Hi, I'd like us to build a ride-on two-row vegetable transplanter for small growers, about 300 a year. They plant plug seedlings on ridges by hand and can't find the people any more. One person of up to 90 kg should sit on it, feed it and steer it, or walk behind and drive it from there. At the usual plant spacing of about 400 mm I want at least 3,000 plants an hour. Their rows are 300 to 450 mm apart and their plants 300 to 500 mm. The trays are 540 x 280 mm, 4 kg full, and the plugs measure up to 51 mm across the corners. Six trays should ride along.

Ridges are 120 to 300 mm high and never quite even, and the depth has to stay constant all the same. Furrows are 850 to 1,000 mm apart. Some growers have beds up to 1,300 mm and would like all four wheels in the furrows there too. It works in mud, dust and rain, all day, far from a socket. It must hold itself on a 15 degree slope when the drive is let go, one person must be able to turn it at the headland, and a stone under a planting tool mustn't wreck it. Keep it under 300 kg without rider and trays, and under 2.4 m long as it's used, so that it fits a farm trailer.

We're a normal farm machinery works: sawing, laser cutting, bending, presswork, welding, turning, milling, gear cutting and powder coating. Foundries, forges, plastics and rubber moulders, platers, heat treaters, spring makers and the usual hydraulics and drive dealers are all within reach.

# The design

**What the field asks**

The weight estimate is 257 kg. With rider and seven trays that makes 375 kg, or 3.7 kN. If the drive wheels carried all of it with a grip of 0.6, they would slip at 3,680 x 0.6 x 0.27 = 600 N m, 300 each. That sizes the wheel drive. Three thousand plants an hour from two rows means 25 strokes a minute per row.

**Design decisions**

1. **The rider sits ahead of the cups and faces backwards.** The seat is 524 mm ahead of the drive axle and the front axle 744 mm, so only 260 N of his 880 N rests on the drive wheels. Behind the cups he would sit about 800 mm behind the axle and load it with 1,830 N, which the lift would have to raise.

2. **A beak sets each plant.** An opener shoe would cut the whole ridge open. A beak makes one hole, and its tip opens about 70 mm to let the plug go. A 65 mm crank drives a 300 mm link at 135 mm from its end, so the tip rises and falls 2 x 65 x 300/135 = 289 mm. Two parallelograms keep the beak upright. The beak halves are 1.5 mm stainless 304, because soil scours off any coating.

3. **Twenty-six cups on a flat loop feed both rows.** Dropping plugs straight into the beaks would tie the rider to every stroke; cups give him a stock. At 79 mm apart, a round carousel would be 730 mm across. The loop is 356 mm deep and leaves room for his knees. The cups are 55.8 mm wide at their narrowest and the funnels 57.7 mm, for plugs of 51. Flap tails on opposite sides ride on two wire rails, so alternate cups drop left and right.

4. **One petrol engine drives everything, and gears and chains tie the planters to the wheels.** Separate motors would need a control to tie the stroke to the ground; gears can't drift. The engine gives 1.5 kW at 1,700 rpm. At 0.21 m/s, rolling takes about 115 W with a drag of 0.15, a 15 degree climb 200 W, the planters 110 W (an estimated 35 N m at 30 rpm) and the pump 200 W.

5. **Wheels.** The reduction of 231 to 1 turns 8.4 N m into 1,900 N m before losses, so grip is the limit. The 300 N m of one wheel pulls its 08B chain with 300/0.061 = 4.9 kN; such a chain breaks near 18 kN. Each chain shaft runs in two 6205 bearings. Sliding gears give planting speed, reverse and a road speed 2.5 times as fast.

6. **Plant spacing and stones.** Three gear pairs set 300, 420 or 506 mm. A 2.5 mm spring pin drives the planters. It shears at about 4.4 kN x 8.5 mm = 37 N m, or 74 N m on the cranks at the middle spacing, where the engine could give over 400.

7. **The wheels move, not the planters.** Each chain case swings on the frame, so seat, cups and beaks keep their places. A 50 mm cylinder at 7 MPa pushes 13.7 kN on 90 mm arms. With the wheel 463 mm behind its pivot, the worst place without tilt, that lifts 2.6 kN. A skid on the ridge works the valve. A 40/18 cylinder in the right tie levels the machine; it pulls 7.0 kN, about what half the lift's full push puts on it.

8. **Frame.** The lift's push runs 110 mm above the middle of the rails: 13.7 kN x 110 mm / 2 = 750 N m each. In S355 tube of 30 x 60 x 3 that is about 160 MPa at a bolt hole. The front axle rocks 10.7 degrees on one pin, so the machine stands on three points and tilting doesn't twist the frame.

9. **Steering and holding.** A dog clutch for each wheel turns the machine. The belt is the main clutch. When its idler swings free, a spring puts on a drum brake on the outside of the gearbox. On 15 degrees the brake needs 950 N x 0.27 m / 25.6 = 10 N m; about 85 N on its arm gives some 20.

10. **Controls.** Main clutch, steering, tilt, depth and throttle can be worked from the seat and on foot. Push-pull cables tie paired levers together; in steering, a splitter lets either lever pull. The gear lever is at the console only, lift and planting levers at the seat only.

**Making 300 a year**

- Gearbox halves: sand-cast A356, 6 mm walls, 1.5 degrees of draft; bearing seats and dowel holes are cut together.
- Gears and shafts: C45. Most shafts are made from hexagon bar, which drives the gears without keys.
- Frame, brackets and links: sawn tube and laser-cut plate, mostly S235; the frames are welded, and the main rails are S355. Frames are powder coated, moving links zinc plated.
- Chain cases: pressed 2 mm DC01. The seats are bored after welding, which pulls them out of line.
- Cups, bases and flaps: 7,800 of each a year, so moulded PP. The walls taper to leave the mould.
- Table and hood: 300 of each, so 3 mm ASA sheet, thermoformed with 5 and 10 degrees of draft.
- Bought: engine, pump, valve, cylinders, brake, chains, belt, bearings, seals, front wheels, seat, hand levers and cable splitters.

**Cables, hoses and wires**

Most control cables from the handlebar run beside the spine; most of those from the seat pass the step in grommets or beside it. Pressure and return hoses are 10 mm outside, the suction hose 16. The magneto needs no battery. Two stop switches earth it, and the lighting coil feeds a buzzer for the ridge's end.

**Assembly and service**

1. Weld and coat the frame; pin in the front axle and hang the press wheels, which close the soil behind each beak.
2. Build each gearbox in its left half, close it and lower it on to the rails.
3. Fit the loop frame, pivot tubes, lift and valve.
4. Fit planters, chain cases, wheels, engine and belt.
5. Hang the cups, time them to the beaks, then fit guards and table.
6. Add spine, levers, step, seat, hood and racks; lay cables and hoses, fill with oil and run in.

The shear pin sits outside the gearbox. The chain cases unbolt at their flanges.

**Check against the brief**

- Output: the gears allow it at 420 mm, 29.7 rpm x 2 x 60 = 3,560 an hour, but it isn't shown that one rider keeps up with one plant a second. Turns and tray changes may take 1 - 3,000/3,560 = 16% of the hour; both have to be timed in the field. At 506 mm it falls to 2,960. At 300 mm the rider must throttle back.
- Rows of 300 to 450 mm: met, 300 to 500. Each 13 mm of row width needs the left crank moved one 30 degree step and the cups timed anew.
- Plants 300 to 500 mm apart: met in three steps, 300, 420 and 506 mm. The widest pair has 22 and 53 teeth: 420 x (53/22)/2 = 506 mm. With 20 and 55 it would be 580, and nobody would get 500.
- Ridges of 120 to 300 mm: the reach is met, about 100 to 330; high ridges in narrow furrows are to be tested with the rider aboard. The front legs are set by hand.
- Constant depth: to be tested.
- Furrows of 850 to 1,000 mm: met, 845 to 1,045.
- Beds to 1,300 mm: missed. The drive wheels reach 1,350 when set outside, but the front wheels stop at 1,045. They need a second pair of front bars, (1,300 - 1,045)/2 = 128 mm longer, and a new sum for their own bending and the front tube's.
- Six trays: met, six on the shelves and one on the table.
- Plugs of 51 mm: met, with 55.8 mm in the cups and 57.7 in the funnels.
- Driving from the seat or on foot: missed in part. The rider can't change gear, and the walker can't work the lift lever or the planting clutch. The gear lever needs a twin at the seat, the other two need twins at the console, all tied by push-pull cables.
- A rider of 90 kg, and full days in mud, dust and rain: to be tested.
- Under 300 kg: met on the estimate of 257 kg, which is over my own budget of 240. To be weighed.
- Under 2.4 m: met, 2.11 m with the left rack forward, and 2.15 m with the handlebar at its lowest as well.
- Holding on 15 degrees: missed in part. The brake is strong enough by calculation, but the tyres' grip depends on the weight they carry and has to be tested, and with both side clutches pulled the wheels run free. A lock between the clutch rods must let only one out at a time; but one wheel alone slips at a grip of 0.6, as it needs 950/0.6 = 1.6 kN on it, or 3.2 kN on the pair, and the lift raises only 2.6 kN. So the lock must also keep both clutches in while the brake is on, and that has to be tested. In neutral with the belt tight the brake is off and the wheels run free too, so a catch between the gear and main clutch levers must rule that out.
- Stones: to be tested. The pin lets go later at the widest spacing, near 90 N m.
- Turning by one person: to be tested. The front wheels don't steer, so the walker presses the grips down and they scrub round. If that is too much for one person, they must be made to swivel.
- Lifting with the rider aboard: to be tested, as it depends on how much weight the drive wheels carry. Above 2.6 kN the lift and the tilt need bigger cylinders, and the rails a new sum.
- At the narrow track the rider must get off before full lift, because the machine then tips easily. Setting the track narrow must bring in a stop that ends the lift at a height safe with him aboard; tipping tests have to find it. It may cost high ridges in narrow furrows; if it puts 300 mm ridges in 850 mm furrows out of reach, the release must wait.

**Open points**

The model below doesn't have these yet:

- No release without them: clutch lock, neutral catch, lift stop, twin levers.
- Can follow later only if the buyer agrees, whose answer isn't in yet: the longer front bars.

design.py (build123d, millimetres) builds the pieces and their assembly, and ends with product, the parts list, where each made piece names the folder of its shop programs. Its other words: bodies: what moves as one, the first standing still; joins: how the copies of a body hold; joints: a tree, each at 0 in the pose drawn; flexible: thin and springy; stops: copies that meet at the end of a range; loops: pins that close a linkage; couples: gears, screws, belts and cables; followers: pushed along until they touch; rolls: how it runs on the floor; springs: their two ends; cables: drawn only; order: each copy with the way it comes from, and how far; show: about six seconds of the product at work; along: threaded on before the wire is fixed; prop: only held or worked on; digs: goes into the ground; carries: the load of its use; yearly: how many are made in a year; spec: the ratings, loads, sizes and flows of such a product; drives: what moves each axis; tools: tool points with their payload. Part 1 of 8:

FILE: design.py
"""Ride-on two-row vegetable transplanter: engine, two gearboxes, hydraulic lift, a loop of 26 cups and two crank-driven beaks."""

from functools import cache
from math import acos, asin, atan2, cos, degrees, dist, hypot, pi, radians, sin, tan

from build123d import *


X, Y, Z = (1, 0, 0), (0, 1, 0), (0, 0, 1)
SIDES = (-1, 1)  # left, right
CLEAR = {4: 4.5, 5: 5.5, 6: 6.6, 8: 9, 10: 11, 12: 13.5}  # clearance holes, ISO 273 medium
EDGE = 0.5  # lead-in chamfer of turned pieces
HEX_PLAY = 0.1  # across the flats of a broached hexagon
SEAT_GRIP = 0.02  # a bearing's seat is bored so much under its ring, N7
BACKLASH = 0.07  # taken off each gear's teeth


def polar(r, angle, about=(0, 0)):
    return (about[0] + r * cos(radians(angle)), about[1] + r * sin(radians(angle)))


def bearing_of(a, b):
    """The direction from a to b in degrees."""
    return degrees(atan2(b[1] - a[1], b[0] - a[0]))


def meet(a, ra, b, rb, side):
    """The point ra from a and rb from b, to the left (1) or right (-1) of the line from a to b."""
    d = dist(a, b)
    return polar(ra, bearing_of(a, b) + side * degrees(acos((ra**2 + d**2 - rb**2) / (2 * ra * d))), a)


def ring_of(r, count, first=0, about=(0, 0)):
    return [polar(r, first + 360 * k / count, about) for k in range(count)]


def less(a, b):
    return tuple(u - v for u, v in zip(a, b))


def plus(a, b):
    return tuple(u + v for u, v in zip(a, b))


# ---------------------------------------------------------------- Sizes

YEARLY = 300

# Chains to ISO 606: pitch, roller, width between the inner plates, plate height and thickness, pin
CHAIN_06B = {"pitch": 9.525, "roller": 6.35, "inner": 5.72, "height": 8.2, "plate": 1.2, "pin": 3.28}
CHAIN_08B = {"pitch": 12.7, "roller": 8.51, "inner": 7.75, "height": 11.8, "plate": 1.6, "pin": 4.45}
CHAIN_10B = {"pitch": 15.875, "roller": 10.16, "inner": 9.65, "height": 14.7, "plate": 1.7, "pin": 5.08}

# Frame. Pairs of numbers are (y, z).
RAIL, RAIL_X, RAIL_TOP, RAIL_Y = (30, 60, 3), 145, 390, (-155, 960)
CROSS, FRONT_TUBE = (35, 35, 2.3), (40, 40, 4.5)  # the cross tubes lie on the rails; the front one rocks, and is cold-drawn for the track bars
CROSS_Z, CROSS_TOP = RAIL_TOP + CROSS[1] / 2, RAIL_TOP + CROSS[1]
REAR_TUBE_Y, MIDDLE_TUBE_Y, RACK_TUBE_Y, FRONT_TUBE_Y = -12, 150, 325, 680
REAR_TUBE_X, MIDDLE_TUBE_X, RACK_TUBE_X, FRONT_TUBE_X = 195, 245, 395, 318  # half lengths
FRONT_Z, ROCK_PIN, ROCK_BOSS, ROCK_CHEEK_T, BRIDGE, BRIDGE_LENGTH = 380, 15, (28, 44), 8, (30, 30, 3), 200  # the front axle rocks in a gap of the rails, which a tube bridges
ROCK_GAP = ROCK_BOSS[1] / 2 + 2.2  # from the axle's middle to a cheek
RAIL_BREAK = [FRONT_TUBE_Y + k * (ROCK_GAP + ROCK_CHEEK_T) for k in SIDES]
ROCK = 10.7  # degrees each way, until the axle lies on a bridge
POST = (25, 25, 2)
STEP_X, STEP_Y, STEP_Z, STEP_T, BEARER_X, TOE_BOARD = 365, (135, 470), 605, 4, 230, 50
STEP_BOLT_Y, HOOP_BOLT_Y, BEARER_END = (200, 435), (-35, 35), 585
SADDLE_BOLT_X, SADDLE_T = 55, 12  # 780 N on the grips bend the rear saddle with 130 MPa
CRUSH = (14, 2.5)  # a sleeve is welded into a tube wherever a bolt goes through it
HANGER_X, HANGER_T, HANGER_BAR, FLAG = RAIL_X + RAIL[0] / 2, 6, 16, 45

# Wheels and chain cases
TRACK, TRACK_TRAVEL = 845, 100  # the narrowest track; each side slides out
WHEEL_D, TYRE_WIDTH, LUG_HEIGHT, LUGS, RIM_R, RIM_TUBE, SPOKE, SPOKES = 540, 58, 18, 24, 228, (28, 1.5), (22, 3), 3
WHEEL_HUB_D, WHEEL_HUB_X, WHEEL_PIN_X = 44, (376, 436), 406
KEY, KEY_FLOOR, KEY_TOP = (8, 7, 50), 8.5, 15.8  # DIN 6885 for a 25 mm shaft: the key drives the wheel, the cross bolt keeps it on
PIVOT = (450, 465)
CASE_X, CASE_LENGTH, CASE_DEPTH, CASE_T, CASE_R, CASE_FLANGE = 482, 484.5, 21, 2, (44, 72), 18  # the length suits 98 pitches, with 0.1 mm of slack
CASE_TEETH, CASE_LINKS = (13, 30), 98
AXLE = (PIVOT[0] - (CASE_LENGTH**2 - (PIVOT[1] - WHEEL_D / 2) ** 2) ** 0.5, WHEEL_D / 2)
CASE_TURN = bearing_of(PIVOT, AXLE)
CASE_BOSS_D, CASE_BOSS_Z, CASE_PIP, CASE_PIP_X = 62, (10, 29), (17, 3), (200, 260)
DOUBLER, DOUBLER_T = [(0, 0, 41), (130, 0, 46)], 6  # on the inner shell, round the pivot's boss
SLEEVE_X, SLEEVE_D, HOUSING_D, OUTER_TUBE_X, TRACK_BOLT_X, KEEPER_X = (112, 262), 68, 50, (270, 450), 320, 215
TRACK_CLAMP_X, CLAMP_PAD = (382, 436), (30, 10)  # two screws take the play out of each track slide
FITTED_D, LEAF, LEAF_X, LEAF_GAP, LEAF_STUD, LEAF_FREE = 6, (0.8, 18, 4), (95, 125, 250, 264), 2, (110, -26), 18  # thickness, width and bend radius of the chain's tensioner; its root, knee, heel and tip along the slack run
FRONT_D, FRONT_WIDTH, LEG_X, LEG_HEX, LEG_Z, LEG_RANGE = 350, 80, 358, 24, (155, 615), (-180, 50)
FRONT_LEAD, STUB_ARM_T, STUB_COLLAR = 70, 10, 26  # the wheel stands ahead of its leg, out of the drive tyre's reach at full lift and tilt
FRONT_AXLE = (FRONT_TUBE_Y + FRONT_LEAD, FRONT_D / 2)
LEG_SOCKET, LEG_SOCKET_Z, LEG_HOLES, FRONT_BOLT_X, FRONT_BAR_X = 40, (FRONT_Z - 35, FRONT_Z + 35), (5, 34), 200, 100

# Gearboxes: x of the inner wall, the outer wall and the boss faces
BOX_IN, BOX_OUT, BOX_BOSS, BOX_WALL, BOX_FLANGE, BOX_FLANGE_T, BOX_DRAFT = 68, 74, 92, 6, 20, 12, 1.5
DOWEL_SLOT = (1, 6.04)  # between centres; width +-0.02, a sliding fit on a pin ISO 2338 6 m6
FLANGE_T, FLANGE_BOLTS = 8, [(u, v) for u in (-30, 30) for v in (-30, 30)]
AXLE_FLANGE, RIB_T, FLANGE_HOLE = 48, 6, 20  # half its width; its ribs; its tapped holes end short of the oil
ROD_BOSS_X, STACK_X, OUTER_BEARING_X, SLEEVE_PIN_X = 38, 65, 135, 232  # the clutch rods are guided from there; the gears end there; the half shafts' second bearings and their pins
MODULE, FINAL_MODULE, FACE = 2, 2.5, 10
THIRD, SECOND, INPUT, SHIFT_ROD, CLUTCH_ROD = (0, 90), (72, 111), (132, 66), (179, 66), (-58, 0)  # from the axle
FINAL_TEETH, THIRD_TEETH, LOW_TEETH, HIGH_TEETH, REVERSE_TEETH = (16, 56), (18, 57), (18, 57), (33, 42), (18, 50)
REVERSE = meet(INPUT, MODULE * (LOW_TEETH[0] + REVERSE_TEETH[0]) / 2, SECOND, MODULE * sum(REVERSE_TEETH) / 2, 1)
MAIN_ROOM = [(0, 0, 80), (*INPUT, 62), (*SECOND, 66), (*THIRD, 66)]
BRAKE_BOLTS, BRAKE_PIN_X, BRAKE_CAM, BRAKE_ARM, BRAKE_SWING, BRAKE_LUG = ring_of(52, 2, 80), 98, (24, 0), 60, 10, 74  # the drum brake on the second shaft, between the gears and the wheels
TOOTH_POINT = 6  # a countersink in each gap points the ends of the teeth that slide into mesh
SHIFT_TRAVEL, SHIFT_ROD_X, SHIFT_FORK_X, CLUTCH_TRAVEL, DOG_R = 51, -125, -29.2, 9, 21  # planting, neutral at 12, reverse at 24, neutral at 37.5, road at 51
DOG_PIN = (8, 30)  # hardened; each end stands 4 mm into its sleeve
ROD_SEAL, RING_T, VENT_FLAT = (19, 5), 1.5, (1.5, 62)  # depth and length of the flat on the shift rod
CRANK = (-94, 495)
SPACING_SHAFT, SPACING_ROD, SPACING_TRAVEL = (45, 60), (8, 82), 21  # from the crank shaft
SPACING_TEETH = ((22, 53), (31, 44), (25, 50))  # plants 506, 300 and 420 apart
SPACING_STOPS, SPACING_DETENT_X = [k * SPACING_TRAVEL for k in (0, 0.5, 1, 2)], -84  # the second is neutral, for timing the cups by hand
SPACING_ROOM = [(0, 0, 63), (*SPACING_SHAFT, 39), (-5, 75, 24)]
MITRE_MODULE, MITRE_TEETH, MITRE_BACK, UPRIGHT_X, UPRIGHT_PAD = 2.5, 18, 29, 43, (99, 119)
PLANTER_CHAIN_X, PLANTER_TEETH, PLANTER_LINKS, SHEAR_PIN = 113, (15, 15), 120, 2.5

# Planting clutch, on the spacing shaft
PLANTING_X, PLANTING_HEX, PLANTING_PIN_X, PLANTING_TRAVEL = (130.5, 172.5, 198.5), 24, 140, 6  # x of the sleeve's ends and of the spring's cap
RATCHET_D, RATCHET_R, RATCHET_OUT, RATCHET_IN, RATCHET_SLANT = 6, 17, 5, 10, 40
FORK_PIVOT, FORK_PIN, FORK_CABLE, FORK_SWING, FORK_Z = (172, -14), (-7.5, -35), 54, 9.7, 579
STOP_POST, STOP_ARM_Z, STOP_REACH, STOP_DISC_R, STOP_DISC_Z, STOP_PLAY = (14, -28), 634, 145, 50, 643, 15  # the clutch can open only while a roller finds the notch of a disc on the upright shaft
STOP_TURN = 104  # the cranks have then turned on by so much, and both beaks stand 75 mm above the ridge

# Engine and main clutch
ENGINE, ENGINE_BASE, ENGINE_BOLTS = (830, 500), RAIL_TOP + 5, [(x, y) for x in (-45, 45) for y in (-65, 65)]
BELT_X, PULLEYS, IDLER_D, IDLER_PIVOT, IDLER_BRACKET_X = -135, (70, 200), 44, (672, 622), -160
IDLER_REACH, IDLER_TURN, IDLER_SWING = 105, -52, 20  # engaged; its spring swings it up, which slackens the belt by 25 mm and pulls the brake on
IDLER_TAIL, IDLER_HOOKS, IDLER_EYE, IDLER_ANCHOR, IDLER_LUG_Z = 172, {"idler": 52, "brake pull": 30}, 70, (603, 450), 732  # the way that its tail points; the cables and the spring hook in at these radii
PUMP_X, PUMP_BOLTS, PUMP_PLATE, COUPLING_X, ENGINE_SHAFT = 188, [(0, v) for v in (-32, 32)], (60, 8), 147, 97  # the pump sits on the engine's shaft, so it runs with the clutch out
BELT_GUARD_T, BELT_GUARD_Y, BELT_GUARD_TOP, BELT_GUARD_IN, FUEL_CAP = 1.5, (472, 676, 885), 652, -97, (20, -55)
BELT_IDLER, GUARD_SCREWS = polar(IDLER_REACH, IDLER_TURN, IDLER_PIVOT), [(680, 475), (680, 570)]
IDLER_BOLTS = [(y, RAIL_TOP + 18) for y in (603, 631)]
HOOD, HOOD_Y, HOOD_TOP, HOOD_T = (400, 350, 110, 95, 10, 45), 855, 742, 3  # width, length, corner, depth, draft, edge

# Lift
LIFT_PIN, BEAM, LIFT_RANGE, TILT_RANGE, LIFT_ARM, ARM_X, CHEEK_X = (321, 470), (95, 470), (-10, 45), (-25, 23), 90, 170, 32
ARM_PIN = plus(PIVOT, (0, LIFT_ARM))
TIE_LENGTH, TIE_TURN = dist(BEAM, ARM_PIN), bearing_of(BEAM, ARM_PIN)
GUIDE_X, GUIDE_D, GUIDE_END, BEAM_HUB = 71, 40, 350, (50, 60)
VALVE, SPOOL_TRAVEL = (-95, 245, CROSS_TOP + 5), 5

ROW_X, ROW_RANGE = 175, (-25, 75)  # rows 300 to 500 apart
CRANK_R, CRANK_TURN = 65, {-1: 120, 1: 270}  # the rows are 32 mm wider than four cups, so the left crank is set 30 degrees late
LINK, LINK_PIN, LINK_GAP, SWING, SWING_TOP, SWING_PINS = 300, 135, 70, 160, (32, 655), ((0, 35), (-55, 35))
CRANK_X, CAM_X, LEVER_X, LINK_X, JUNCTION_X, SWING_X, SPRING_X, LINK_T = 287, 299, 312.9, 319, 331, 343, 357, 10
CAM_R, CAM_LIFT, CAM_ANGLES, ROLLER_D = 26, 11, (218, 250, 272, 297), 16
CAM_LEVER_PIN, CAM_ROLLER, CAM_CABLE, CAM_CABLE_STOP = (187, -22), (LINK_PIN, -CAM_R - ROLLER_D / 2), (250, -22), (250, -62)  # on the upper link
HOPPER_AT, SPRING_PIN, SPRING_TOP, LINK_EYE = (-35, -40), (22, -88), -217, 20
ROW_HEX, ROW_CLAMP, ROW_BAR_X = 19, (32, 40), (152, 372)  # the bar stands still in its carrier, clear of the tyre, and the hopper slides on it
HOLDER_Y, HOLDER_T, HOLDER_TOP, HOLDER_SIDE = 40.5, 3, 20, 46
ROW_BAR = less(HOPPER_AT, (HOLDER_Y + HOLDER_T + ROW_CLAMP[0] / 2, 0))
FUNNEL, FUNNEL_LEAN, FUNNEL_TOP, FUNNEL_NECK, FUNNEL_WALL = (108, 124, 25), 11, 145, 64, 2  # the mouth leans inward, clear of the open flap; the bore is 57.7 at its narrowest
JAW_PIN, JAW_OPEN, BEAK_R, BEAK_TIP_R, BEAK_Z, BEAK_T = (20, -84), 12.5, 34, 7, (-86, -110, -245), 1.5
BALANCE_COIL = (28, 2)  # outside diameter and wire
JAW_CABLE, JAW_CABLE_Y, JAW_SPRING, JAW_SPRING_Y = (27, -20), 33.5, (22, -107), 50
JAW_SHEATH = plus(HOPPER_AT, (-JAW_CABLE_Y, JAW_CABLE[1]))

# Cup loop
LOOP_Y, CUPS, CUP_LINKS, CUP_TEETH, CUP_OFFSET = -135, 26, 5, 40, 39.5
LOOP_X = (CUPS * CUP_LINKS - CUP_TEETH) * CHAIN_10B["pitch"] / 4
LOOP_TOP, LOOP_BEAM, LOOP_BEAM_X, CARRIER_T = 753, (40, 25, 2.5), 570, 6
RAIL_WIRE, RAIL_SPREAD, RAIL_RAMP, RAIL_GAPS = 6, 35.5, (30, 12), {1: (55, 235), -1: (-295, -160)}  # outer rail for the right row, inner for the left
RELEASE, RELEASE_SCREW, RELEASE_X, RELEASE_RANGE = (124, 12), 104, {1: 172, -1: -165}, {1: (153, 232), -1: (-244, -165)}  # where the flaps drop
FLAP_T, FLAP_R, FLAP_PIN = 3, 29.5, (35, -1.7)
CUP_Z = LOOP_TOP + CARRIER_T + RAIL_WIRE + FLAP_T + 0.2
CUP_D, CUP_LIP, CUP_HEIGHT, BASE_D, BASE_HEIGHT, CUP_WALL, FIRST_CUP_X = 72, 75, 157, (60, 63), 87, 1.6, -135  # the bore is 55.8 at its narrowest; a plug is 51 across its corners
OPEN_CUP = 3
CUP_CHAIN_Z, CUP_DRIVE_Z, CUP_DRIVE_TEETH, CUP_DRIVE_LINKS = CUP_Z + 75.7, 774, (13, 52), 118
GUARD_R, GUARD_Z, GUARD_WIRE, GUARD_GAP = 191, 835, 8, 9  # the same wires, turned round, guard the rider's knees
GUARD_FOOT, GUARD_LUG, GUARD_SCREW_X, GUARD_SCREW_Z = (LOOP_X + GUARD_R, -2), (19, 62, 4), 10.5, (GUARD_Z - 20, GUARD_Z - 45)
TABLE, TABLE_Z, TABLE_T = (850, 244, 115, 46, 5, 8), 935, 3
TRAY, TRAY_CELLS = (540, 280, 45), (12, 6)  # 72-cell plug tray

# Press wheels and ridge sensor
PRESS_PIVOT, PRESS_WHEEL, PRESS_SPREAD, PRESS_CANT, PRESS_D, PRESS_WIDTH, PRESS_HUB_D = (-135, 290), (-540, 227), 77, 22, 170, 40, 146
PRESS_BOW, PRESS_BOW_X, PRESS_ARM_X, PRESS_LUG_X, PRESS_RANGE = (-628, 385), 104, 56, 120, (-16, 9)
ROD_D, ROD_PIN, ROD_X, ROD_TOP, ROD_GUIDE_Z, BALLAST_Z = 10, (-588, 366), (143, 110), (-392, 1150), 735, 398
PRESS_SLEEVE, ROD_GUIDE_T = 32, 6
ROD_COLLAR, ROD_COLLAR_Z = (24, 20), (ROD_GUIDE_Z - 145.6, ROD_GUIDE_Z + ROD_GUIDE_T + 71.9)  # the wheels ride on the ridge, and drop 63 mm before the arm hangs on the upper collar
SENSOR_PIVOT, SENSOR_X, SENSOR_RANGE = (170, 270), (-10, 140), (-15, 15)
PRONG_TURN = SENSOR_RANGE[1] + degrees(asin(8 / FLAG))
SPRING_LUG = 30  # from its foot to its hole
SENSOR_SPRING = (polar(FLAG, 90 - PRONG_TURN, SENSOR_PIVOT), (260, RAIL_TOP - RAIL[1] - SPRING_LUG))
ROCKER, ROCKER_X, ROCKER_T, ROCKER_TAIL = (250, SENSOR_PIVOT[1]), -129, 8, 70  # it shifts the sheath of the skid's cable, and so the planting depth
SKID = [(15, 0), (-8, -14), (-160, -118), (-222, -118), (-262, -55)]  # from its pivot

# Spine, handlebar and console
SPINE, SPINE_Z = (42, 3.5, 90), RAIL_TOP - SADDLE_T - 21
SPINE_PATH = [(0, 180, SPINE_Z), (0, -300, SPINE_Z), (0, -535, 690)]
BAR, BAR_ROOT, BAR_KNEE, BAR_END, GRIP_LENGTH = (22.2, 2.5, 50), (197, -560, 722), (272, -790, 885), (314, -1005, 914), 120
BAR_SWING, BAR_BOLT_R, BAR_BOLT_TURN, LUG_X = 22, 62, 274, SPINE[0] / 2 + 6  # the bar is set lower by so much
BAR_BOLT = polar(BAR_BOLT_R, BAR_BOLT_TURN, BAR_ROOT[1:])
BRACKET_ON_BAR, THROTTLE_BACK = 140, 185  # from the end of the bar
CONSOLE_AT, CONSOLE_TILT, CONSOLE_WALL = (0, -635, 740), 40, 2.5
CONSOLE_X, CONSOLE_Y, CONSOLE_R, LOBE_X, LOBE_R, LEVER_DROP = 188, (-50, 80), 103, 100, 115, 45
CONSOLE_SCREW_X, CONSOLE_SEAT, SWITCH_SPOTS, SWITCH_PAD = 34, 33, ((-17, 44), (19, 44)), 56
GATE_BRANCH, BADGE = ((0, -58), (21, -22)), (-29, 29, -38, -20)
LEVER_PIN = polar(LEVER_DROP, CONSOLE_TILT - 90, CONSOLE_AT[1:])
LEVER_TURN, LEVER_SWING, LEVER_LENGTH = {-1: 166, 1: 96}, 70, 175  # main clutch engaged; planting gear
LEVER_T, SECTOR_T, STOP_R, DETENT_R = 6, 6, 32, 62
GEAR_NOTCHES = (0, 14, 28.5, 46.5, LEVER_SWING)  # in either neutral the machine stands while the pump runs
LEVER_CABLE, TILT_CABLE, SENSOR_CABLE, DEPTH_CABLE = {-1: 43, 1: 50}, -40, -20, 26  # where the cables hook in, from the pivots
SPRING_PACK = (4, 5)  # four disc springs in series, pressed to 5 mm, take up the tolerance and wear of a lever
HAND_PIN, HAND_CABLE, HAND_SWING = (0, 22, 0), 48, 20
TILT_LEVER_PIN, TILT_LEVER_X, TILT_LEVER_TURN = (-472, 602), -45, 92
DEPTH_PIN, DEPTH_SWING, DEPTH_LUG_X = (372, -300), 30, 381  # its cable's lug stands inboard of the drive tyre

# Lugs that the cables' sheaths end on
LUG_T, LUG_HEIGHTS, CABLE_D, CORE_D, HOSE_D, WIRE_D = 8, (30, 75, 171, 12, 50), 5, 1.6, 10, 4
STEERING_CORE_D, SUCTION_HOSE_D = 2, 16  # the side clutches' wires; the suction hose has a bore of 10
CABLE_ROD_D, LUG_AIM = 3.5, {"clutch lever": 9, "tilt lever": 62, "depth lever": (-13, 9)}  # the rod at a push-pull cable's end; its lug is turned toward the lever
SPLITTER, SPLITTER_TAB, SPLITTER_Z = (24, 12, 70), 23, 335  # two cables pull one; each wire slips through the slide when the other pulls
SPLITTER_X = {"left steering": -228, "right steering": 228, "lift": -88}

# Seat and racks
SEAT_Y, SEAT_Z, HOOP, SEAT_BOLTS = 530, 840, (28, 2, 70), [(x, y) for x in (-80, 80) for y in (-70, 70)]
PANEL_X, PANEL_T, PANEL_Y, PANEL_Z, LEDGE_Z = BEARER_X + HOOP[0] / 2, 8, (270, 395, 520, 645), SEAT_Z, SEAT_Z - 75  # 29 mm or more stay between any two grips
SEAT_LEVER, SEAT_STOP_R, SEAT_CABLES, CLUTCH_CABLE, CLUTCH_SWING, FIRST_HOOK = 185, 24, (25, 60), 37, LEVER_SWING, 30
TOGGLE_R, TOGGLE_REACH, TOGGLE_PAST = 90, 150, 7  # the seat's clutch lever draws 32.6 mm of cable, and rests so many degrees past centre
LIFT_NOTCHES, LIFT_DETENT_R = (0, 11.5, 23), 60  # the skid sets the height; hold; raise
# Levers beside the seat, from the cups forward: each one's swing, and how far ahead of its pivot its cable's adjuster stands
SEAT_LEVERS = {
    -1: {"seat clutch": ((0, CLUTCH_SWING), FIRST_HOOK), "left seat steering": ((0, 21), SEAT_CABLES[0]), "seat tilt": ((-11.5, 11.5), SEAT_CABLES[0]), "seat throttle": ((-12.5, 12.5), SEAT_CABLES[0])},
    1: {"right seat steering": ((0, 21), FIRST_HOOK), "seat lift": ((0, LIFT_NOTCHES[-1]), SEAT_CABLES[0]), "seat planting": ((0, 21), SEAT_CABLES[0]), "seat depth": ((-12.5, 12.5), SEAT_CABLES[1])},
}
SEAT_HOOKS = {name: (s * (PANEL_X + PANEL_T + 10), y + r) for s in SIDES for (name, (_, r)), y in zip(SEAT_LEVERS[s].items(), PANEL_Y)}
SEAT_HOOKS |= {f"{name} link": less(SEAT_HOOKS[name], (0, 2 * SEAT_LEVERS[s][name][1])) for s, name in ((-1, "seat tilt"), (-1, "seat throttle"), (1, "seat depth"))}  # for the cable from its twin
TOGGLE_LUG = polar(TOGGLE_REACH + 12, 270 + TOGGLE_PAST, (PANEL_Y[0], PANEL_Z))
SEAT_SWITCH, CABLE_WELL = (457, LEDGE_Z + 32), (275, 400, 32)
SOCKET_D, SOCKET_LENGTH, SOCKET_FLOOR, RACK_TUBE = 45, 100, 6, (28, 2, 70)
RACK_FOOT = (380, RACK_TUBE_Y + (CROSS[0] + SOCKET_D) / 2, 345)
RACK_REACH, RACK_KNEES, RACK_TOP = 375, (510, 708), 1000
POST_TURN, RACK_TURN = {-1: 97, 1: 14}, {-1: 90, 1: 180}
RACK_BOX, UPRIGHT_Y, UPRIGHT_Z, SHELF_Z = (20, 20, 1.5), 145, (785, 1185), (820, 990, 1160)
RACK_RAIL_Z = (920, 1000, 1105)  # the socket is welded to the lower two
SHELF, SHELF_X, SHELF_WALL, SHELF_SCREW_X = (320, 600, 35, 26, 5, 6), 203, 3, (75, 331)


# ---------------------------------------------------------------- Places


def tangents(circles):
    """The straight runs of a band laid anticlockwise round circles (x, y, r); a negative r presses on its back."""
    runs = []
    for a, b in zip(circles, [*circles[1:], circles[0]]):
        out = bearing_of(a, b) - degrees(acos((a[2] - b[2]) / dist(a[:2], b[:2])))
        runs.append((polar(a[2], out, a), polar(b[2], out, b), out))
    return runs


def meshed(driver, driver_teeth, driver_turn, wheel, wheel_teeth):
    """How far a gear at `wheel` is turned so that it meshes with the gear at `driver`."""
    way = bearing_of(driver, wheel)
    return (way + 180 - 180 / wheel_teeth + (way - driver_turn) * driver_teeth / wheel_teeth) % (360 / wheel_teeth)


def pitch_radius(chain, teeth):
    return chain["pitch"] / 2 / sin(pi / teeth)


def tip_diameter(chain, teeth):
    return round(2 * pitch_radius(chain, teeth) + 0.55 * chain["roller"])


def side(x, at, turn=0):
    """Lays XY on the plane of y and z, with z along +x."""
    return Plane((x, *at), (0, *polar(1, turn)), X).location


def outward(s, x, at, turn=0):
    """The same, x from the middle on side s, with z pointing away from the middle."""
    return Plane((s * x, *at), (0, *polar(1, turn)), (s, 0, 0)).location


def inward(s, x, at, turn=0):
    return outward(-s, -x, at, turn)


def upright(s, x, at):
    """The same, with y up on both sides."""
    return outward(s, x, at, 90 - 90 * s)


def layer(s, x, thickness, at, turn=0):
    """For a flat piece that lies between x and x + thickness on side s."""
    return side(x if s > 0 else -x - thickness, at, turn)


def toward(at, way, across=None):
    return Plane(at, across or (Y if abs(way[0]) > 0.9 else X), way).location


def downward(x, y, z):
    return Pos(x, y, z) * Rot(180, 0, 0)


def across(place, z, way=X):
    """Square to a place's axis, so far along it."""
    return place * Plane((0, 0, z), Z, way).location


def point(place, x=0, y=0, z=0):
    return tuple((place * Pos(x, y, z)).position)


def heading(place, way=Z):
    return less(point(place, *way), point(place))


def on_main(at):
    return plus(PIVOT, at)


def on_spacing(at):
    return plus(CRANK, at)


def chain_pins(chain, links, centres, teeth, start=0):
    """The pins of a chain, anticlockwise round two sprockets, and how far each sprocket is turned."""
    circles = [(*c, pitch_radius(chain, n)) for c, n in zip(centres, teeth)]
    runs = tangents(circles)
    wraps = [(runs[1 - k][2] - runs[k][2]) % 360 * teeth[1 - k] / 360 for k in (0, 1)]
    straight, pins, turns = (links - sum(wraps)) / 2, [], [0, 0]
    for n in range(links):
        s = (n + start) % links
        k = int(s >= straight + wraps[0])
        s -= k * (straight + wraps[0])
        a, b, out = runs[k]
        if s < straight:
            pins.append(tuple(u + (v - u) * s / straight for u, v in zip(a, b)))
        else:
            turns[1 - k] = out + (s - straight) * 360 / teeth[1 - k]
            pins.append(polar(circles[1 - k][2], turns[1 - k], centres[1 - k]))
    return pins, turns


CASE_PINS, CASE_SPROCKET_TURN = chain_pins(CHAIN_08B, CASE_LINKS, [PIVOT, AXLE], CASE_TEETH)
PLANTER_PINS, PLANTER_SPROCKET_TURN = chain_pins(CHAIN_06B, PLANTER_LINKS, [on_main(THIRD), on_spacing(SPACING_SHAFT)], PLANTER_TEETH)
CUP_DRIVE, UPRIGHT_TURN = (CHAIN_06B, CUP_DRIVE_LINKS, [(UPRIGHT_X, CRANK[0]), (-LOOP_X, LOOP_Y)], CUP_DRIVE_TEETH), 180 / MITRE_TEETH
CUP_DRIVE_PINS, CUP_DRIVE_TURN = chain_pins(*CUP_DRIVE, (UPRIGHT_TURN - chain_pins(*CUP_DRIVE)[1][0]) * CUP_DRIVE_TEETH[0] / 360 % 1)
CUP_PINS, CUP_SPROCKET_TURN = chain_pins(CHAIN_10B, CUPS * CUP_LINKS, [(-LOOP_X, LOOP_Y), (LOOP_X, LOOP_Y)], (CUP_TEETH, CUP_TEETH), (LOOP_X + FIRST_CUP_X) / CHAIN_10B["pitch"] - 0.5)
CUP_R = pitch_radius(CHAIN_10B, CUP_TEETH) + CUP_OFFSET

# Each shaft's turn, and from it that of the gears that mesh with its gears
AXLE_TURN, THIRD_TURN, SPACING_TURN = CASE_SPROCKET_TURN[0], PLANTER_SPROCKET_TURN[0], PLANTER_SPROCKET_TURN[1]
PINION_TURN = meshed((0, 0), FINAL_TEETH[1], AXLE_TURN, THIRD, FINAL_TEETH[0])
SECOND_TURN = meshed(THIRD, THIRD_TEETH[1], THIRD_TURN, SECOND, THIRD_TEETH[0])
INPUT_TURN = meshed(SECOND, LOW_TEETH[1], SECOND_TURN, INPUT, LOW_TEETH[0])
HIGH_TURN = meshed(INPUT, HIGH_TEETH[0], INPUT_TURN, SECOND, HIGH_TEETH[1])
REVERSE_IDLER_TURN = meshed(INPUT, LOW_TEETH[0], INPUT_TURN, REVERSE, REVERSE_TEETH[0])
REVERSE_TURN = meshed(REVERSE, REVERSE_TEETH[0], REVERSE_IDLER_TURN, SECOND, REVERSE_TEETH[1])
SPACING_TURNS = [meshed(SPACING_SHAFT, a, SPACING_TURN, (0, 0), b) for a, b in SPACING_TEETH]

# The planters' joints as they stand: crank pin, front and rear end of the upper link
CRANK_PIN = {s: polar(CRANK_R, CRANK_TURN[s], CRANK) for s in SIDES}
JUNCTION = {s: meet(SWING_TOP, SWING, CRANK_PIN[s], LINK_PIN, 1) for s in SIDES}
LINK_TURN = {s: bearing_of(JUNCTION[s], CRANK_PIN[s]) for s in SIDES}
LINK_END = {s: polar(LINK, LINK_TURN[s], JUNCTION[s]) for s in SIDES}
SWING_TURN = {s: bearing_of(SWING_TOP, JUNCTION[s]) for s in SIDES}
SPRING_ENDS = {s: ((s * SPRING_X, *plus(LINK_END[s], SPRING_PIN)), (s * SPRING_X, SPRING_TOP, LOOP_TOP)) for s in SIDES}
UPRIGHT = Pos(UPRIGHT_X, CRANK[0], 0) * Rot(0, 0, UPRIGHT_TURN)
CONSOLE = Pos(CONSOLE_AT) * Rot(CONSOLE_TILT, 0, 0)
BELT_PATH = [(*on_main(INPUT), PULLEYS[1] / 2), (*ENGINE, PULLEYS[0] / 2), (*BELT_IDLER, -IDLER_D / 2 - 3)]


def on_link(s, at):
    return polar(hypot(*at), LINK_TURN[s] + bearing_of((0, 0), at), JUNCTION[s])


def below(at):
    return less(at, (0, LINK_GAP))


def hopper(s):
    """The middle of a hopper, level with its row bar; x points outward."""
    return Pos(s * ROW_X, *plus(LINK_END[s], HOPPER_AT)) * Rot(0, 0, 90 - 90 * s)


def jaw(s, k):
    """The outer (k = 1) or inner (k = -1) jaw."""
    return hopper(s) * Rot(0, 0, 90 - 90 * k)


def cup(k):
    """The bottom of cup k; x points the way that it travels and y outward."""
    a, b = CUP_PINS[CUP_LINKS * k], CUP_PINS[CUP_LINKS * k + 1]
    return Pos((a[0] + b[0]) / 2, (a[1] + b[1]) / 2, CUP_Z) * Rot(0, 0, bearing_of(b, a)) * Pos(0, CUP_OFFSET, 0)


def case(s):
    return outward(s, CASE_X, PIVOT, CASE_TURN)


def case_shell(s, k):
    return outward(s * k, k * CASE_X, PIVOT, CASE_TURN)


def press_wheel(s, k):
    """The wheel to the left (k = -1) or right of row s; z is its axle, pointing away from the row."""
    return Plane((s * ROW_X + k * PRESS_SPREAD, *PRESS_WHEEL), (0, k, 0), (k * cos(radians(PRESS_CANT)), 0, -sin(radians(PRESS_CANT)))).location


def press_rod_path(s):
    return [(s * (PRESS_LUG_X - 10 + ROW_RANGE[0]), *ROD_PIN), (s * ROD_X[0], *ROD_PIN), (s * ROD_X[1], *ROD_TOP)]


def on_rod(s, z):
    """The place on a press rod at that height."""
    a, b = map(Vector, press_rod_path(s)[1:])
    return Plane(a + (b - a) * ((z - a.Z) / (b.Z - a.Z)), (b - a).cross(Vector(0, -s, 0)), b - a).location


def grip(s, back=0):
    """The handlebar's end, or so far before it; z points along the bar and y down."""
    knee, end = (Vector(s * x, y, z) for x, y, z in (BAR_KNEE, BAR_END))
    return Plane(end, Vector(0, 0, -1).cross(end - knee), end - knee).location * Pos(0, 0, -back)


def rack_post(s):
    return Pos(s * RACK_FOOT[0], RACK_FOOT[1], 0) * Rot(0, 0, POST_TURN[s])


def rack(s):
    """On the floor under the post's top; the shelves point along x."""
    return Pos(point(rack_post(s), RACK_REACH)) * Rot(0, 0, RACK_TURN[s])


def round_room(room, by, spots):
    """Places so far outside a gearbox's room; spots are (which of its circles, angle)."""
    return [polar(room[k][2] + by, angle, room[k][:2]) for k, angle in spots]


MAIN_SCREWS = round_room(MAIN_ROOM, 13, [(0, 180), (0, 240), (0, 300), (1, -55), (1, 30), (2, 80), (3, 115), (3, 168)])
MAIN_DOWELS = round_room(MAIN_ROOM, 13, [(0, 210), (1, -10)])
SPACING_SCREWS = round_room(SPACING_ROOM, 13, [(0, 170), (0, 230), (0, 290), (1, -15), (1, 60), (2, 150)])
SPACING_DOWELS = round_room(SPACING_ROOM, 13, [(0, 200), (1, 20)])
CASE_OUTLINE = [(0, 0, CASE_R[0]), (CASE_LENGTH, 0, CASE_R[1])]
CASE_SCREWS = [polar(r + 11, a, (x, y)) for (x, y, r), angles in zip(CASE_OUTLINE, ((100, 180, 260), (-95, -48, 0, 48, 95))) for a in angles]
CASE_SCREWS += [(x, k * (CASE_R[0] + 11 + (CASE_R[1] - CASE_R[0]) * x / CASE_LENGTH)) for x in (170, 330) for k in SIDES]
SLACK_RUN = tangents([(*c, pitch_radius(CHAIN_08B, n)) for c, n in zip((PIVOT, AXLE), CASE_TEETH)])[1]  # the lower one, from the wheel to the pivot
STOP_ROLLER = meet(FORK_PIVOT, STOP_REACH, (UPRIGHT_X, CRANK[0]), STOP_DISC_R + ROLLER_D / 2 + 1, -1)
STOP_HOME = polar(STOP_REACH, bearing_of(FORK_PIVOT, STOP_ROLLER) + FORK_SWING, FORK_PIVOT)  # the roller in the notch


# ---------------------------------------------------------------- Features


def outline(*corners):
    """A polygon; a third number rounds that corner."""
    with BuildSketch() as sketch:
        with BuildLine():
            Polyline(*[c[:2] for c in corners], close=True)
        make_face()
        for x, y, r in [c for c in corners if len(c) == 3]:
            fillet(sketch.vertices().sort_by_distance((x, y, 0))[0], r)
    return sketch.sketch


def oblong(x0, x1, y0, y1, r=3):
    return outline((x0, y0, r), (x1, y0, r), (x1, y1, r), (x0, y1, r))


def lobes(*circles):
    """The outline of such a band."""
    runs = tangents(circles)
    with BuildSketch() as sketch:
        with BuildLine():
            for c, (start, end, before), (onward, _, after) in zip([*circles[1:], circles[0]], runs, [*runs[1:], runs[0]]):
                wrap = (after - before) % 360 if c[2] > 0 else -((before - after) % 360)
                Line(start, end)
                ThreePointArc(end, polar(c[2], before + wrap / 2, c), onward)
        make_face()
    return sketch.sketch


def grown(circles, by):
    return [(x, y, r + by) for x, y, r in circles]


def disc(x, y, r):
    with BuildSketch() as sketch:
        with Locations((x, y)):
            Circle(r)
    return sketch.sketch


def arc_slot(r, start, end, width):
    with BuildSketch() as sketch:
        with BuildLine(mode=Mode.PRIVATE) as middle:
            CenterArc((0, 0), r, start, end - start)
        SlotArc(middle.edge(), width)
    return sketch.sketch


def hexagon(flats, turn=0):
    with BuildSketch() as sketch:
        RegularPolygon(flats / 2, 6, major_radius=False, rotation=turn)
    return sketch.sketch


def plate(shape, thickness, holes=(), slots=(), windows=()):
    """Flat stock on z = 0. holes: (x, y, d); slots: (x, y, length between centres, width, angle)."""
    with BuildPart() as piece:
        with BuildSketch():
            add(shape)
            for x, y, d in holes:
                with Locations((x, y)):
                    Circle(d / 2, mode=Mode.SUBTRACT)
            for x, y, length, width, angle in slots:
                with Locations((x, y)):
                    SlotCenterToCenter(length, width, rotation=angle, mode=Mode.SUBTRACT)
            for window in windows:
                add(window, mode=Mode.SUBTRACT)
        extrude(amount=thickness)
    return piece.part


def folded(path, thickness, z0, z1, radius=None):
    """A strip from z0 to z1, bent along a path in XY; the metal lies to the left of the path."""
    radius = radius or 1.25 * thickness
    ways = [bearing_of(a, b) for a, b in zip(path, path[1:])]
    turns = [0, *[(b - a + 180) % 360 - 180 for a, b in zip(ways, ways[1:])], 0]
    near = [(*p, radius + thickness * (t > 0)) if t else p for p, t in zip(path, turns)]
    far = [polar(thickness / cos(radians(t / 2)), w + 90 + t / 2, p) for p, t, w in zip(path, turns, [ways[0], *ways])]
    far = [(*p, radius + thickness * (t < 0)) if t else p for p, t in zip(far, turns)]
    section = Plane.XY.offset(z0) * outline(*near, *far[::-1])
    with BuildPart() as piece:
        extrude(section, amount=z1 - z0, dir=Z)
    return piece.part


def trimmed(part, shape, plane, mode=Mode.INTERSECT):
    """The part cut to an outline, or less that outline, as seen square to the plane."""
    section = plane * shape
    with BuildPart() as piece:
        add(part)
        extrude(section, amount=1500, both=True, mode=mode)
    return piece.part


def drilled(part, *holes):
    """holes: (d, point, axis) right through, or (d, point, way in, depth)."""
    with BuildPart() as piece:
        add(part)
        for d, depth in dict.fromkeys((hole[0], hole[3:]) for hole in holes):
            with Locations([Plane(hole[1], z_dir=hole[2]) for hole in holes if (hole[0], hole[3:]) == (d, depth)]):
                Cylinder(d / 2, *depth or [3000], align=(Align.CENTER, Align.CENTER, Align.MIN if depth else Align.CENTER), mode=Mode.SUBTRACT)
    return piece.part


def stepped(steps, edge, inside):
    """Corners (r, z) of steps (diameter, z where it ends) that start at z = 0, with the outer corners and the mouths chamfered."""
    corners, start, beyond = [], 0, 0 if not inside else 1e3
    for k, (d, end) in enumerate(steps):
        sizes = [steps[i][0] if 0 <= i < len(steps) else beyond for i in (k - 1, k + 1)]
        first, last = [edge if d and (n == beyond if inside else d - n > 4 * edge) and end - start > 4 * edge else 0 for n in sizes]
        way = 1 if inside else -1
        corners += [(d / 2 + way * first, start)] + [(d / 2, start + first)] * bool(first) + [(d / 2, end - last)] * bool(last) + [(d / 2 + way * last, end)]
        start = end
    return corners


def revolved(*corners):
    """A body of revolution about z, from the corners (r, z) of its half section."""
    section = Plane.XZ * outline(*corners)
    with BuildPart() as piece:
        revolve(section, Axis.Z)
    return piece.part


def turned(outside, inside=0, edge=EDGE):
    """A turned piece along z: steps (diameter, z where it ends) outside, and inside either such steps or one bore."""
    inside = inside if isinstance(inside, list) else [(inside, outside[-1][1])]
    return revolved(*stepped(outside, edge, False), *stepped(inside, edge, True)[::-1])


def hex_shaft(flats, steps):
    """Hexagon bar turned to steps; a diameter of None stays hexagonal."""
    blank = turned([(d or 2 * flats, end) for d, end in steps])
    return trimmed(blank, hexagon(flats), Plane.XY)


def broached(part, flats, turn=0):
    return trimmed(part, hexagon(flats + HEX_PLAY, turn), Plane.XY, Mode.SUBTRACT)


def pipe(d, wall, length):
    with BuildPart() as piece:
        with BuildSketch():
            Circle(d / 2)
            if wall:
                Circle(d / 2 - wall, mode=Mode.SUBTRACT)
        extrude(amount=length)
    return piece.part


def box_tube(width, height, wall, length):
    """Welded steel tube along z; its corners are rounded by one and a half walls."""
    with BuildPart() as piece:
        with BuildSketch():
            RectangleRounded(width, height, 1.5 * wall)
            RectangleRounded(width - 2 * wall, height - 2 * wall, 0.5 * wall, mode=Mode.SUBTRACT)
        extrude(amount=length)
    return piece.part


def bent(d, wall, radius, points):
    """Tube or rod, bent through the corners of a path; a fourth number gives a corner a radius of its own."""
    with BuildPart() as piece:
        with BuildLine() as path:
            corners = [Vector(p[:3]) for p in points]
            start = corners[0]
            for a, b, c, point in zip(corners, corners[1:], corners[2:], points[1:]):
                u, v = (b - a).normalized(), (c - b).normalized()
                back = (*point, radius)[3] * tan(radians(u.get_angle(v) / 2))
                if (b - u * back - start).length > 1e-4:
                    Line(start, b - u * back)
                start = b + v * back
                TangentArc(b - u * back, start, tangent=u)
            Line(start, corners[-1])
        with BuildSketch(Plane(corners[0], z_dir=corners[1] - corners[0])):
            Circle(d / 2)
            if wall:
                Circle(d / 2 - wall, mode=Mode.SUBTRACT)
        sweep(path=path.wire())
    return piece.part


def tooth_flank(module, teeth):
    """Points (radius, half the tooth's angle) up a 20 degree involute flank, from the root."""
    pitch = module * teeth / 2
    base, root = pitch * cos(radians(20)), pitch - 1.25 * module
    involute = lambda r: tan(acos(base / r)) - acos(base / r)
    half = lambda r: degrees((pi * module / 2 - BACKLASH) / (2 * pitch) + involute(pitch) - involute(max(r, base)))
    low = max(base, root + 0.3 * module)
    return [(root, half(low) + degrees((0.25 if teeth > 30 else 0.12) * module / root)), *[(r, half(r)) for r in (low, (low + pitch) / 2, pitch, pitch + module / 2, pitch + module)]]


def toothed(blank, module, teeth, z0, z1):
    """The blank with spur teeth between z0 and z1; a tooth points along x."""
    flank, step = tooth_flank(module, teeth), 180 / teeth
    with BuildLine() as tooth:
        for way in SIDES:
            p = [polar(r, way * a) for r, a in flank]
            Line(p[0], p[1])
            ThreePointArc(*p[1:4])
            ThreePointArc(*p[3:6])
        ThreePointArc(p[5], (flank[-1][0], 0), (p[5][0], -p[5][1]))
        Line(p[0], polar(flank[0][0], 2 * step - flank[0][1]))
    rim = Face(Wire([Pos(0, 0, z0) * Rot(0, 0, 2 * step * k) * edge for k in range(teeth) for edge in tooth.edges()]))
    with BuildPart() as piece:
        add(blank)
        extrude(rim, amount=z1 - z0, dir=Z, clean=False)
    return piece.part


def sprocket_gaps(chain, teeth):
    """The gaps of a sprocket to ISO 606; the first lies on x."""
    r, seat, far = pitch_radius(chain, teeth), 0.51 * chain["roller"] + 0.05, 0.55 * chain["roller"]
    half = 60 - 45 / teeth
    with BuildSketch() as gap:
        with BuildLine():
            ends = [polar(seat, 180 - way * half, (r, 0)) for way in SIDES]
            tips = [polar(1.5 * far, way * (90 - half), p) for way, p in zip(SIDES, ends)]
            ThreePointArc(ends[0], (r - seat, 0), ends[1])
            Polyline(ends[1], tips[1], tips[0], ends[0])
        make_face()
    return [Rot(0, 0, 360 * k / teeth) * gap.face() for k in range(teeth)]


def sprocket(blank, chain, teeth, z0, z1):
    gaps = [Pos(0, 0, z0) * gap for gap in sprocket_gaps(chain, teeth)]
    with BuildPart() as piece:
        add(blank)
        extrude(gaps, amount=z1 - z0, dir=Z, mode=Mode.SUBTRACT)
    return piece.part


def drafted(make, bottom, top, inset):
    """A loft between the outlines make(0) at z = bottom and make(inset) at z = top."""
    sections = [Pos(0, 0, bottom) * make(0), Pos(0, 0, top) * make(inset)]
    with BuildPart() as piece:
        loft(sections, ruled=True)
    return piece.part


def pan(length, width, corner, depth, draft, edge, wall=0):
    """A rounded, drafted block on z = 0, or what is left of it inside a wall."""
    with BuildPart() as piece:
        with BuildSketch():
            RectangleRounded(length - 2 * wall, width - 2 * wall, corner - wall)
        extrude(amount=depth - wall, taper=draft)
        fillet(piece.edges().group_by(Axis.Z)[-1], edge - wall)
    return piece.part


def joined(*parts, less=()):
    with BuildPart() as piece:
        for part in parts:
            add(part)
        for part in less:
            add(part, mode=Mode.SUBTRACT)
    return piece.part


def block(x0, x1, y0, y1, z0, z1, r=0):
    with BuildPart() as piece:
        with Locations((x0, y0, z0)):
            Box(x1 - x0, y1 - y0, z1 - z0, align=Align.MIN)
        if r:
            fillet(piece.edges(), r)
    return piece.part


def peg(d, at, way, length):
    with BuildPart() as piece:
        with BuildSketch(Plane(at, z_dir=way)):
            Circle(d / 2)
        extrude(amount=length)
    return piece.part


# ---------------------------------------------------------------- Frame

RAIL_BOLTS, REAR_BOLTS = [at[0] + k * feet for at, feet in ((PIVOT, 35), (CRANK, 28)) for k in SIDES], (SADDLE_BOLT_X, RAIL_X - 35, RAIL_X + 35)
BEARER_BOLTS = [*STEP_BOLT_Y, *[SEAT_Y + y for y in HOOP_BOLT_Y]]

@cache
def make_frame_rail():
    return drilled(box_tube(*RAIL, RAIL_BREAK[0] - RAIL_Y[0]), *[(CRUSH[0], (0, 0, y - RAIL_Y[0]), Y) for y in RAIL_BOLTS])


@cache
def make_engine_rail():
    return box_tube(*RAIL, RAIL_Y[1] - RAIL_BREAK[1])


@cache
def make_rail_bridge():
    """Joins the rails under the front axle, and stops its rocking."""
    return box_tube(*BRIDGE, BRIDGE_LENGTH)


@cache
def make_axle_cheek():
    """One behind the front axle and one ahead of it carry its pin, and close the rails' ends."""
    low = RAIL_TOP - RAIL[1]
    shape = outline((-HANGER_X, low), (HANGER_X, low), (HANGER_X, RAIL_TOP), (60, RAIL_TOP), (0, FRONT_Z + 26, 60), (-60, RAIL_TOP), (-HANGER_X, RAIL_TOP))
    return plate(shape, ROCK_CHEEK_T, [(0, FRONT_Z, ROCK_PIN)])


@cache
def make_axle_boss():
    return turned([ROCK_BOSS], 21)


AXLE_PIN_HOLE = 2 * (ROCK_GAP + ROCK_CHEEK_T) + 6.3


@cache
def make_axle_pin():
    """Its neck is pressed into the rear cheek, so that the bushes take the wear."""
    return drilled(turned([(22, 4), (ROCK_PIN + 0.04, 4 + ROCK_CHEEK_T), (ROCK_PIN - 0.05, AXLE_PIN_HOLE + 6)]), (4, (0, 0, AXLE_PIN_HOLE), X))


@cache
def make_rail_sleeve():
    return pipe(*CRUSH, RAIL[1])


@cache
def make_cross_tube_sleeve():
    return pipe(*CRUSH, CROSS[1])


@cache
def make_short_sleeve():
    return pipe(*CRUSH, POST[1])


@cache
def make_bumper_sleeve():
    return pipe(*CRUSH, RAIL[0])


def cross_tube(half, bolts=()):
    return drilled(box_tube(*CROSS, 2 * half), *[(CRUSH[0], (0, 0, half + s * x), Y) for x in bolts for s in SIDES])


@cache
def make_rear_cross_tube():
    return cross_tube(REAR_TUBE_X, REAR_BOLTS)


@cache
def make_middle_cross_tube():
    return cross_tube(MIDDLE_TUBE_X, (SADDLE_BOLT_X,))


@cache
def make_rack_cross_tube():
    return cross_tube(RACK_TUBE_X)


def track_slots(tube, face, middles):
    """Slots in the wall at +y, in which the clamp bolts of the track run."""
    with BuildPart() as piece:
        add(tube)
        with BuildSketch(Plane((0, face, 0), Z, Y)):
            with Locations([(z, 0) for z in middles]):
                SlotCenterToCenter(TRACK_TRAVEL - 1, CLEAR[8])
        extrude(amount=-6, mode=Mode.SUBTRACT)
    return piece.part


FRONT_SLOTS = [FRONT_TUBE_X + s * (FRONT_BOLT_X + TRACK_TRAVEL / 2) for s in SIDES]


@cache
def make_front_cross_tube():
    """It rocks on its middle, so both front wheels share the load and follow the tilt: 115 MPa at the widest track and full lift."""
    return drilled(track_slots(box_tube(*FRONT_TUBE, 2 * FRONT_TUBE_X), FRONT_TUBE[1] / 2, FRONT_SLOTS), (ROCK_BOSS[0], (0, 0, FRONT_TUBE_X), X))


@cache
def make_bumper():
    return drilled(box_tube(*RAIL, 2 * HANGER_X), *[(CRUSH[0], (0, 0, HANGER_X + x), X) for x in (-15, 15)])


@cache
def make_engine_plate():
    ear = oblong(-PUMP_X - 6, 0, -PUMP_PLATE[0] / 2 - 6, PUMP_PLATE[0] / 2 + 6, 5)
    return plate(oblong(-RAIL_X, RAIL_X, -100, 100, 8) + ear, 5, [(x, y, CLEAR[8]) for x, y in ENGINE_BOLTS] + [(0, 0, 60)])


@cache
def make_lift_cheek():
    """Holds the lift cylinder's pin and guides the beam."""
    shape = outline((-25, CROSS_TOP), (342, CROSS_TOP), (342, 500, 20), (22, 500, 20), (-25, CROSS_TOP + 12))
    travel = LIFT_RANGE[1] - LIFT_RANGE[0]
    return plate(shape, 8, [(*LIFT_PIN, 20)], [(BEAM[0] - sum(LIFT_RANGE) / 2, BEAM[1], travel + 2, 30.4, 0), (215, 465, 90, 36, 0)])


@cache
def make_step_leg():
    return box_tube(*POST, STEP_Z - POST[1] - CROSS_TOP)


@cache
def make_step_bearer():
    """Carries the step and, ahead of it, the seat."""
    return drilled(box_tube(*POST, BEARER_END - STEP_Y[0]), *[(CRUSH[0], (0, 0, y - STEP_Y[0]), Y) for y in BEARER_BOLTS])


SWITCH_HOLES = [(y, 32) for y in (14, 36)]  # microswitch, 22 apart


@cache
def make_hanger():
    shape = outline((-18, -18, 16), (18, -18, 16), (44, 24, 6), (44, 85), (-18, 85))
    return plate(shape, HANGER_T, [(0, 0, HANGER_BAR + 0.3), (0, FLAG, 6), *[(*p, 3) for p in SWITCH_HOLES]])


@cache
def make_valve_plate():
    return plate(oblong(-28, 45, MIDDLE_TUBE_Y + 10 - VALVE[1], RACK_TUBE_Y - 13 - VALVE[1]), 5, [(0, y, CLEAR[6]) for y in (-28, 28)])


@cache
def make_idler_bracket():
    """Bolted on behind the front axle, once the gearbox is in; its head carries the clutch's and the brake's cables."""
    (y, z), foot, top = IDLER_PIVOT, RAIL_BREAK[0] - 3, IDLER_LUG_Z + LUG_T + 4
    front = [(foot, RAIL_TOP - 12, 5), (foot, 450, 10), (y + 22, 460, 8), (y + 16, z + 14, 12), (y - 18, z + 20, 8), (y - 18, top, 4)]
    shape = outline(*front, (y - 58, top, 4), (y - 58, 440, 15), (foot - 55, 422, 10), (foot - 55, RAIL_TOP - 12, 5))
    return plate(shape, 8, [(y, z, 8), *[(*p, 6) for p in GUARD_SCREWS], *[(*p, CLEAR[8]) for p in IDLER_BOLTS]], [(y - 28, 540, 90, 26, 90)])


@cache
def make_idler_foot():
    """Welded on the left rail."""
    (first, z), (last, _) = IDLER_BOLTS
    return plate(outline((first - 13, RAIL_TOP), (last + 13, RAIL_TOP), (last + 13, z + 14, 6), (first - 13, z + 14, 6)), 10, [(*p, 8) for p in IDLER_BOLTS])


@cache
def make_pump_bracket():
    """It stands on the engine plate, outside the belt guard; the coupling goes through it."""
    half, foot = PUMP_PLATE[0] / 2, ENGINE_BASE - ENGINE[1]
    return plate(outline((-half, foot), (half, foot), (half, 44, 8), (-half, 44, 8)), PUMP_PLATE[1], [(0, 0, 34), *[(*p, 6) for p in PUMP_BOLTS]])


@cache
def make_guide_bracket():
    """The lift beam's guide bar slides in it."""
    return plate(outline((-29, RAIL_TOP), (29, RAIL_TOP), (29, BEAM[1] + 31, 24), (-29, BEAM[1] + 31, 24)), 10, [(0, BEAM[1], GUIDE_D + 0.8)])


@cache
def make_rocker_bracket():
    drop = RAIL_TOP - RAIL[1] - ROCKER[1]
    return plate(outline((-11, -11, 10), (11, -11, 10), (22, drop), (-22, drop)), 8, [(0, 0, 8)])


@cache
def make_spring_lug():
    return plate(outline((-8, 0), (8, 0), (8, SPRING_LUG + 8, 5), (-8, SPRING_LUG + 8, 5)), 4, [(0, SPRING_LUG, CLEAR[6])])


def cable_lug(height, heel=9, toe=9):
    """Its foot is the x axis; a cable's adjuster screws into it."""
    return plate(outline((-heel, 0), (toe, 0), (toe, height + 9, 5), (-9, height + 9, 5)), LUG_T, [(0, height, 8)])


@cache
def make_short_cable_lug():
    return cable_lug(LUG_HEIGHTS[3])


@cache
def make_cable_lug():
    return cable_lug(LUG_HEIGHTS[0])


@cache
def make_spine_cable_lug():
    return cable_lug(LUG_HEIGHTS[0])


@cache
def make_tall_cable_lug():
    """The axle flange's foot bears against it, so that the lift's thrust does not hang on the bolts' friction."""
    return cable_lug(LUG_HEIGHTS[1], 31, -CLUTCH_ROD[0] - AXLE_FLANGE)


@cache
def make_rocker_cable_lug():
    return cable_lug(LUG_HEIGHTS[4])


IDLER_HOOKED = {name: polar(r, IDLER_TAIL, IDLER_PIVOT) for name, r in IDLER_HOOKS.items()}


@cache
def make_twin_cable_lug():
    """Over the idler arm's tail."""
    ys = [y for y, _ in IDLER_HOOKED.values()]
    return plate(outline((0, min(ys) - 10), (21, min(ys) - 10, 5), (21, max(ys) + 10, 5), (0, max(ys) + 10)), LUG_T, [(LUG_HEIGHTS[3], y, 8) for y in ys])


@cache
def make_shift_cable_lug():
    return cable_lug(LUG_HEIGHTS[2], 31)


@cache
def make_swivel_socket():
    """Takes a rack post; the hole in its floor lets water out."""
    socket = turned([(SOCKET_D, SOCKET_LENGTH)], [(16, SOCKET_FLOOR), (RACK_TUBE[0] + 0.4, SOCKET_LENGTH)])
    return drilled(socket, (8, (SOCKET_D / 2, 0, SOCKET_LENGTH - 20), (-1, 0, 0), 12))


@cache
def make_rack_socket():
    return make_swivel_socket()


@cache
def make_socket_gusset():
    """One on top of the cross tube and one under it hold the post's socket."""
    back = -(CROSS[0] + SOCKET_D) / 2
    shape = outline((-55, back, 3), (RACK_TUBE_X - RACK_FOOT[0], back, 3), (RACK_TUBE_X - RACK_FOOT[0], -8), (-8, 12), (-30, 12, 5), (-55, -25, 10))
    return plate(shape - disc(0, 0, SOCKET_D / 2 + 0.1), 5)


@cache
def make_step():
    """The floor for the rider's feet, notched round the gearbox."""
    sheet = folded([(-STEP_X, -25), (-STEP_X, 0), (STEP_X, 0), (STEP_X, -25)], STEP_T, 0, STEP_Y[1] - STEP_Y[0])
    notch = oblong(-85, 85, 205, 400, 15)
    sheet = trimmed(sheet, notch, Plane.XZ, Mode.SUBTRACT)
    wells = [(CABLE_WELL[2], (s * CABLE_WELL[0], 0, CABLE_WELL[1] - STEP_Y[0]), Y) for s in SIDES]
    return drilled(sheet, *wells, *[(CLEAR[8], (s * BEARER_X, 0, y - STEP_Y[0]), Y) for s in SIDES for y in STEP_BOLT_Y])


@cache
def make_toe_board():
    """Keeps the rider's feet from the planters' links"""
    return plate(outline((-STEP_X + 5, 0), (STEP_X - 5, 0), (STEP_X - 5, TOE_BOARD, 20), (-STEP_X + 5, TOE_BOARD, 20)), 3)


# ---------------------------------------------------------------- Gearboxes
# Two cast halves each, closed with liquid gasket. The main box runs in oil, which the pump also draws


def case_hollow(sizes, stock=0):
    """The room in a half, open toward z = 0, less the boss that guides a clutch rod."""
    shape = Pos(0, 0, -stock) * lobes(*sizes["room"])
    bosses = [Pos(0, 0, BOX_IN + 1) * lobes((*p, 12), (p[0] - 26, p[1], 10)) for p in sizes["guides"]]
    with BuildPart() as hollow:
        extrude(shape, amount=BOX_IN + stock, dir=Z, taper=BOX_DRAFT)
        fillet(hollow.edges().group_by(Axis.Z)[-1], 4)
        for boss in bosses:
            extrude(boss, amount=BOX_IN + 1 - ROD_BOSS_X, dir=(0, 0, -1), taper=2, mode=Mode.SUBTRACT)
    return hollow.part


def case_block(sizes, stock=0):
    """A half's outside; stock is left on the joint face and the bosses. Each boss is drawn round its circles."""
    wall, flange = [Pos(0, 0, -stock) * lobes(*grown(sizes["room"], by)) for by in (BOX_WALL, BOX_FLANGE)]
    bosses = [Pos(0, 0, BOX_IN - 5) * (lobes(*grown(circles, 1)) if circles[1:] else disc(*grown(circles, 1)[0])) for circles in sizes["bosses"]]
    with BuildPart() as half:
        extrude(wall, amount=BOX_OUT + stock, dir=Z, taper=BOX_DRAFT)
        fillet(half.edges().group_by(Axis.Z)[-1], 7)
        extrude(flange, amount=BOX_FLANGE_T + stock, dir=Z, taper=BOX_DRAFT)
        fillet(half.faces().filter_by_position(Axis.Z, BOX_FLANGE_T - 0.1, BOX_FLANGE_T + 0.1).filter_by(Plane.XY)[0].inner_wires()[0].edges(), 2)
        for boss in bosses:
            extrude(boss, amount=BOX_BOSS + stock - BOX_IN + 5, dir=Z, taper=2)
        for pad in sizes["pads"]:
            add(pad)
    return half.part


def handed(s, part):
    """The part, mirrored in XY for the left side."""
    with BuildPart() as piece:
        add(part)
        if s < 0:
            mirror(about=Plane.XY, mode=Mode.REPLACE)
    return piece.part
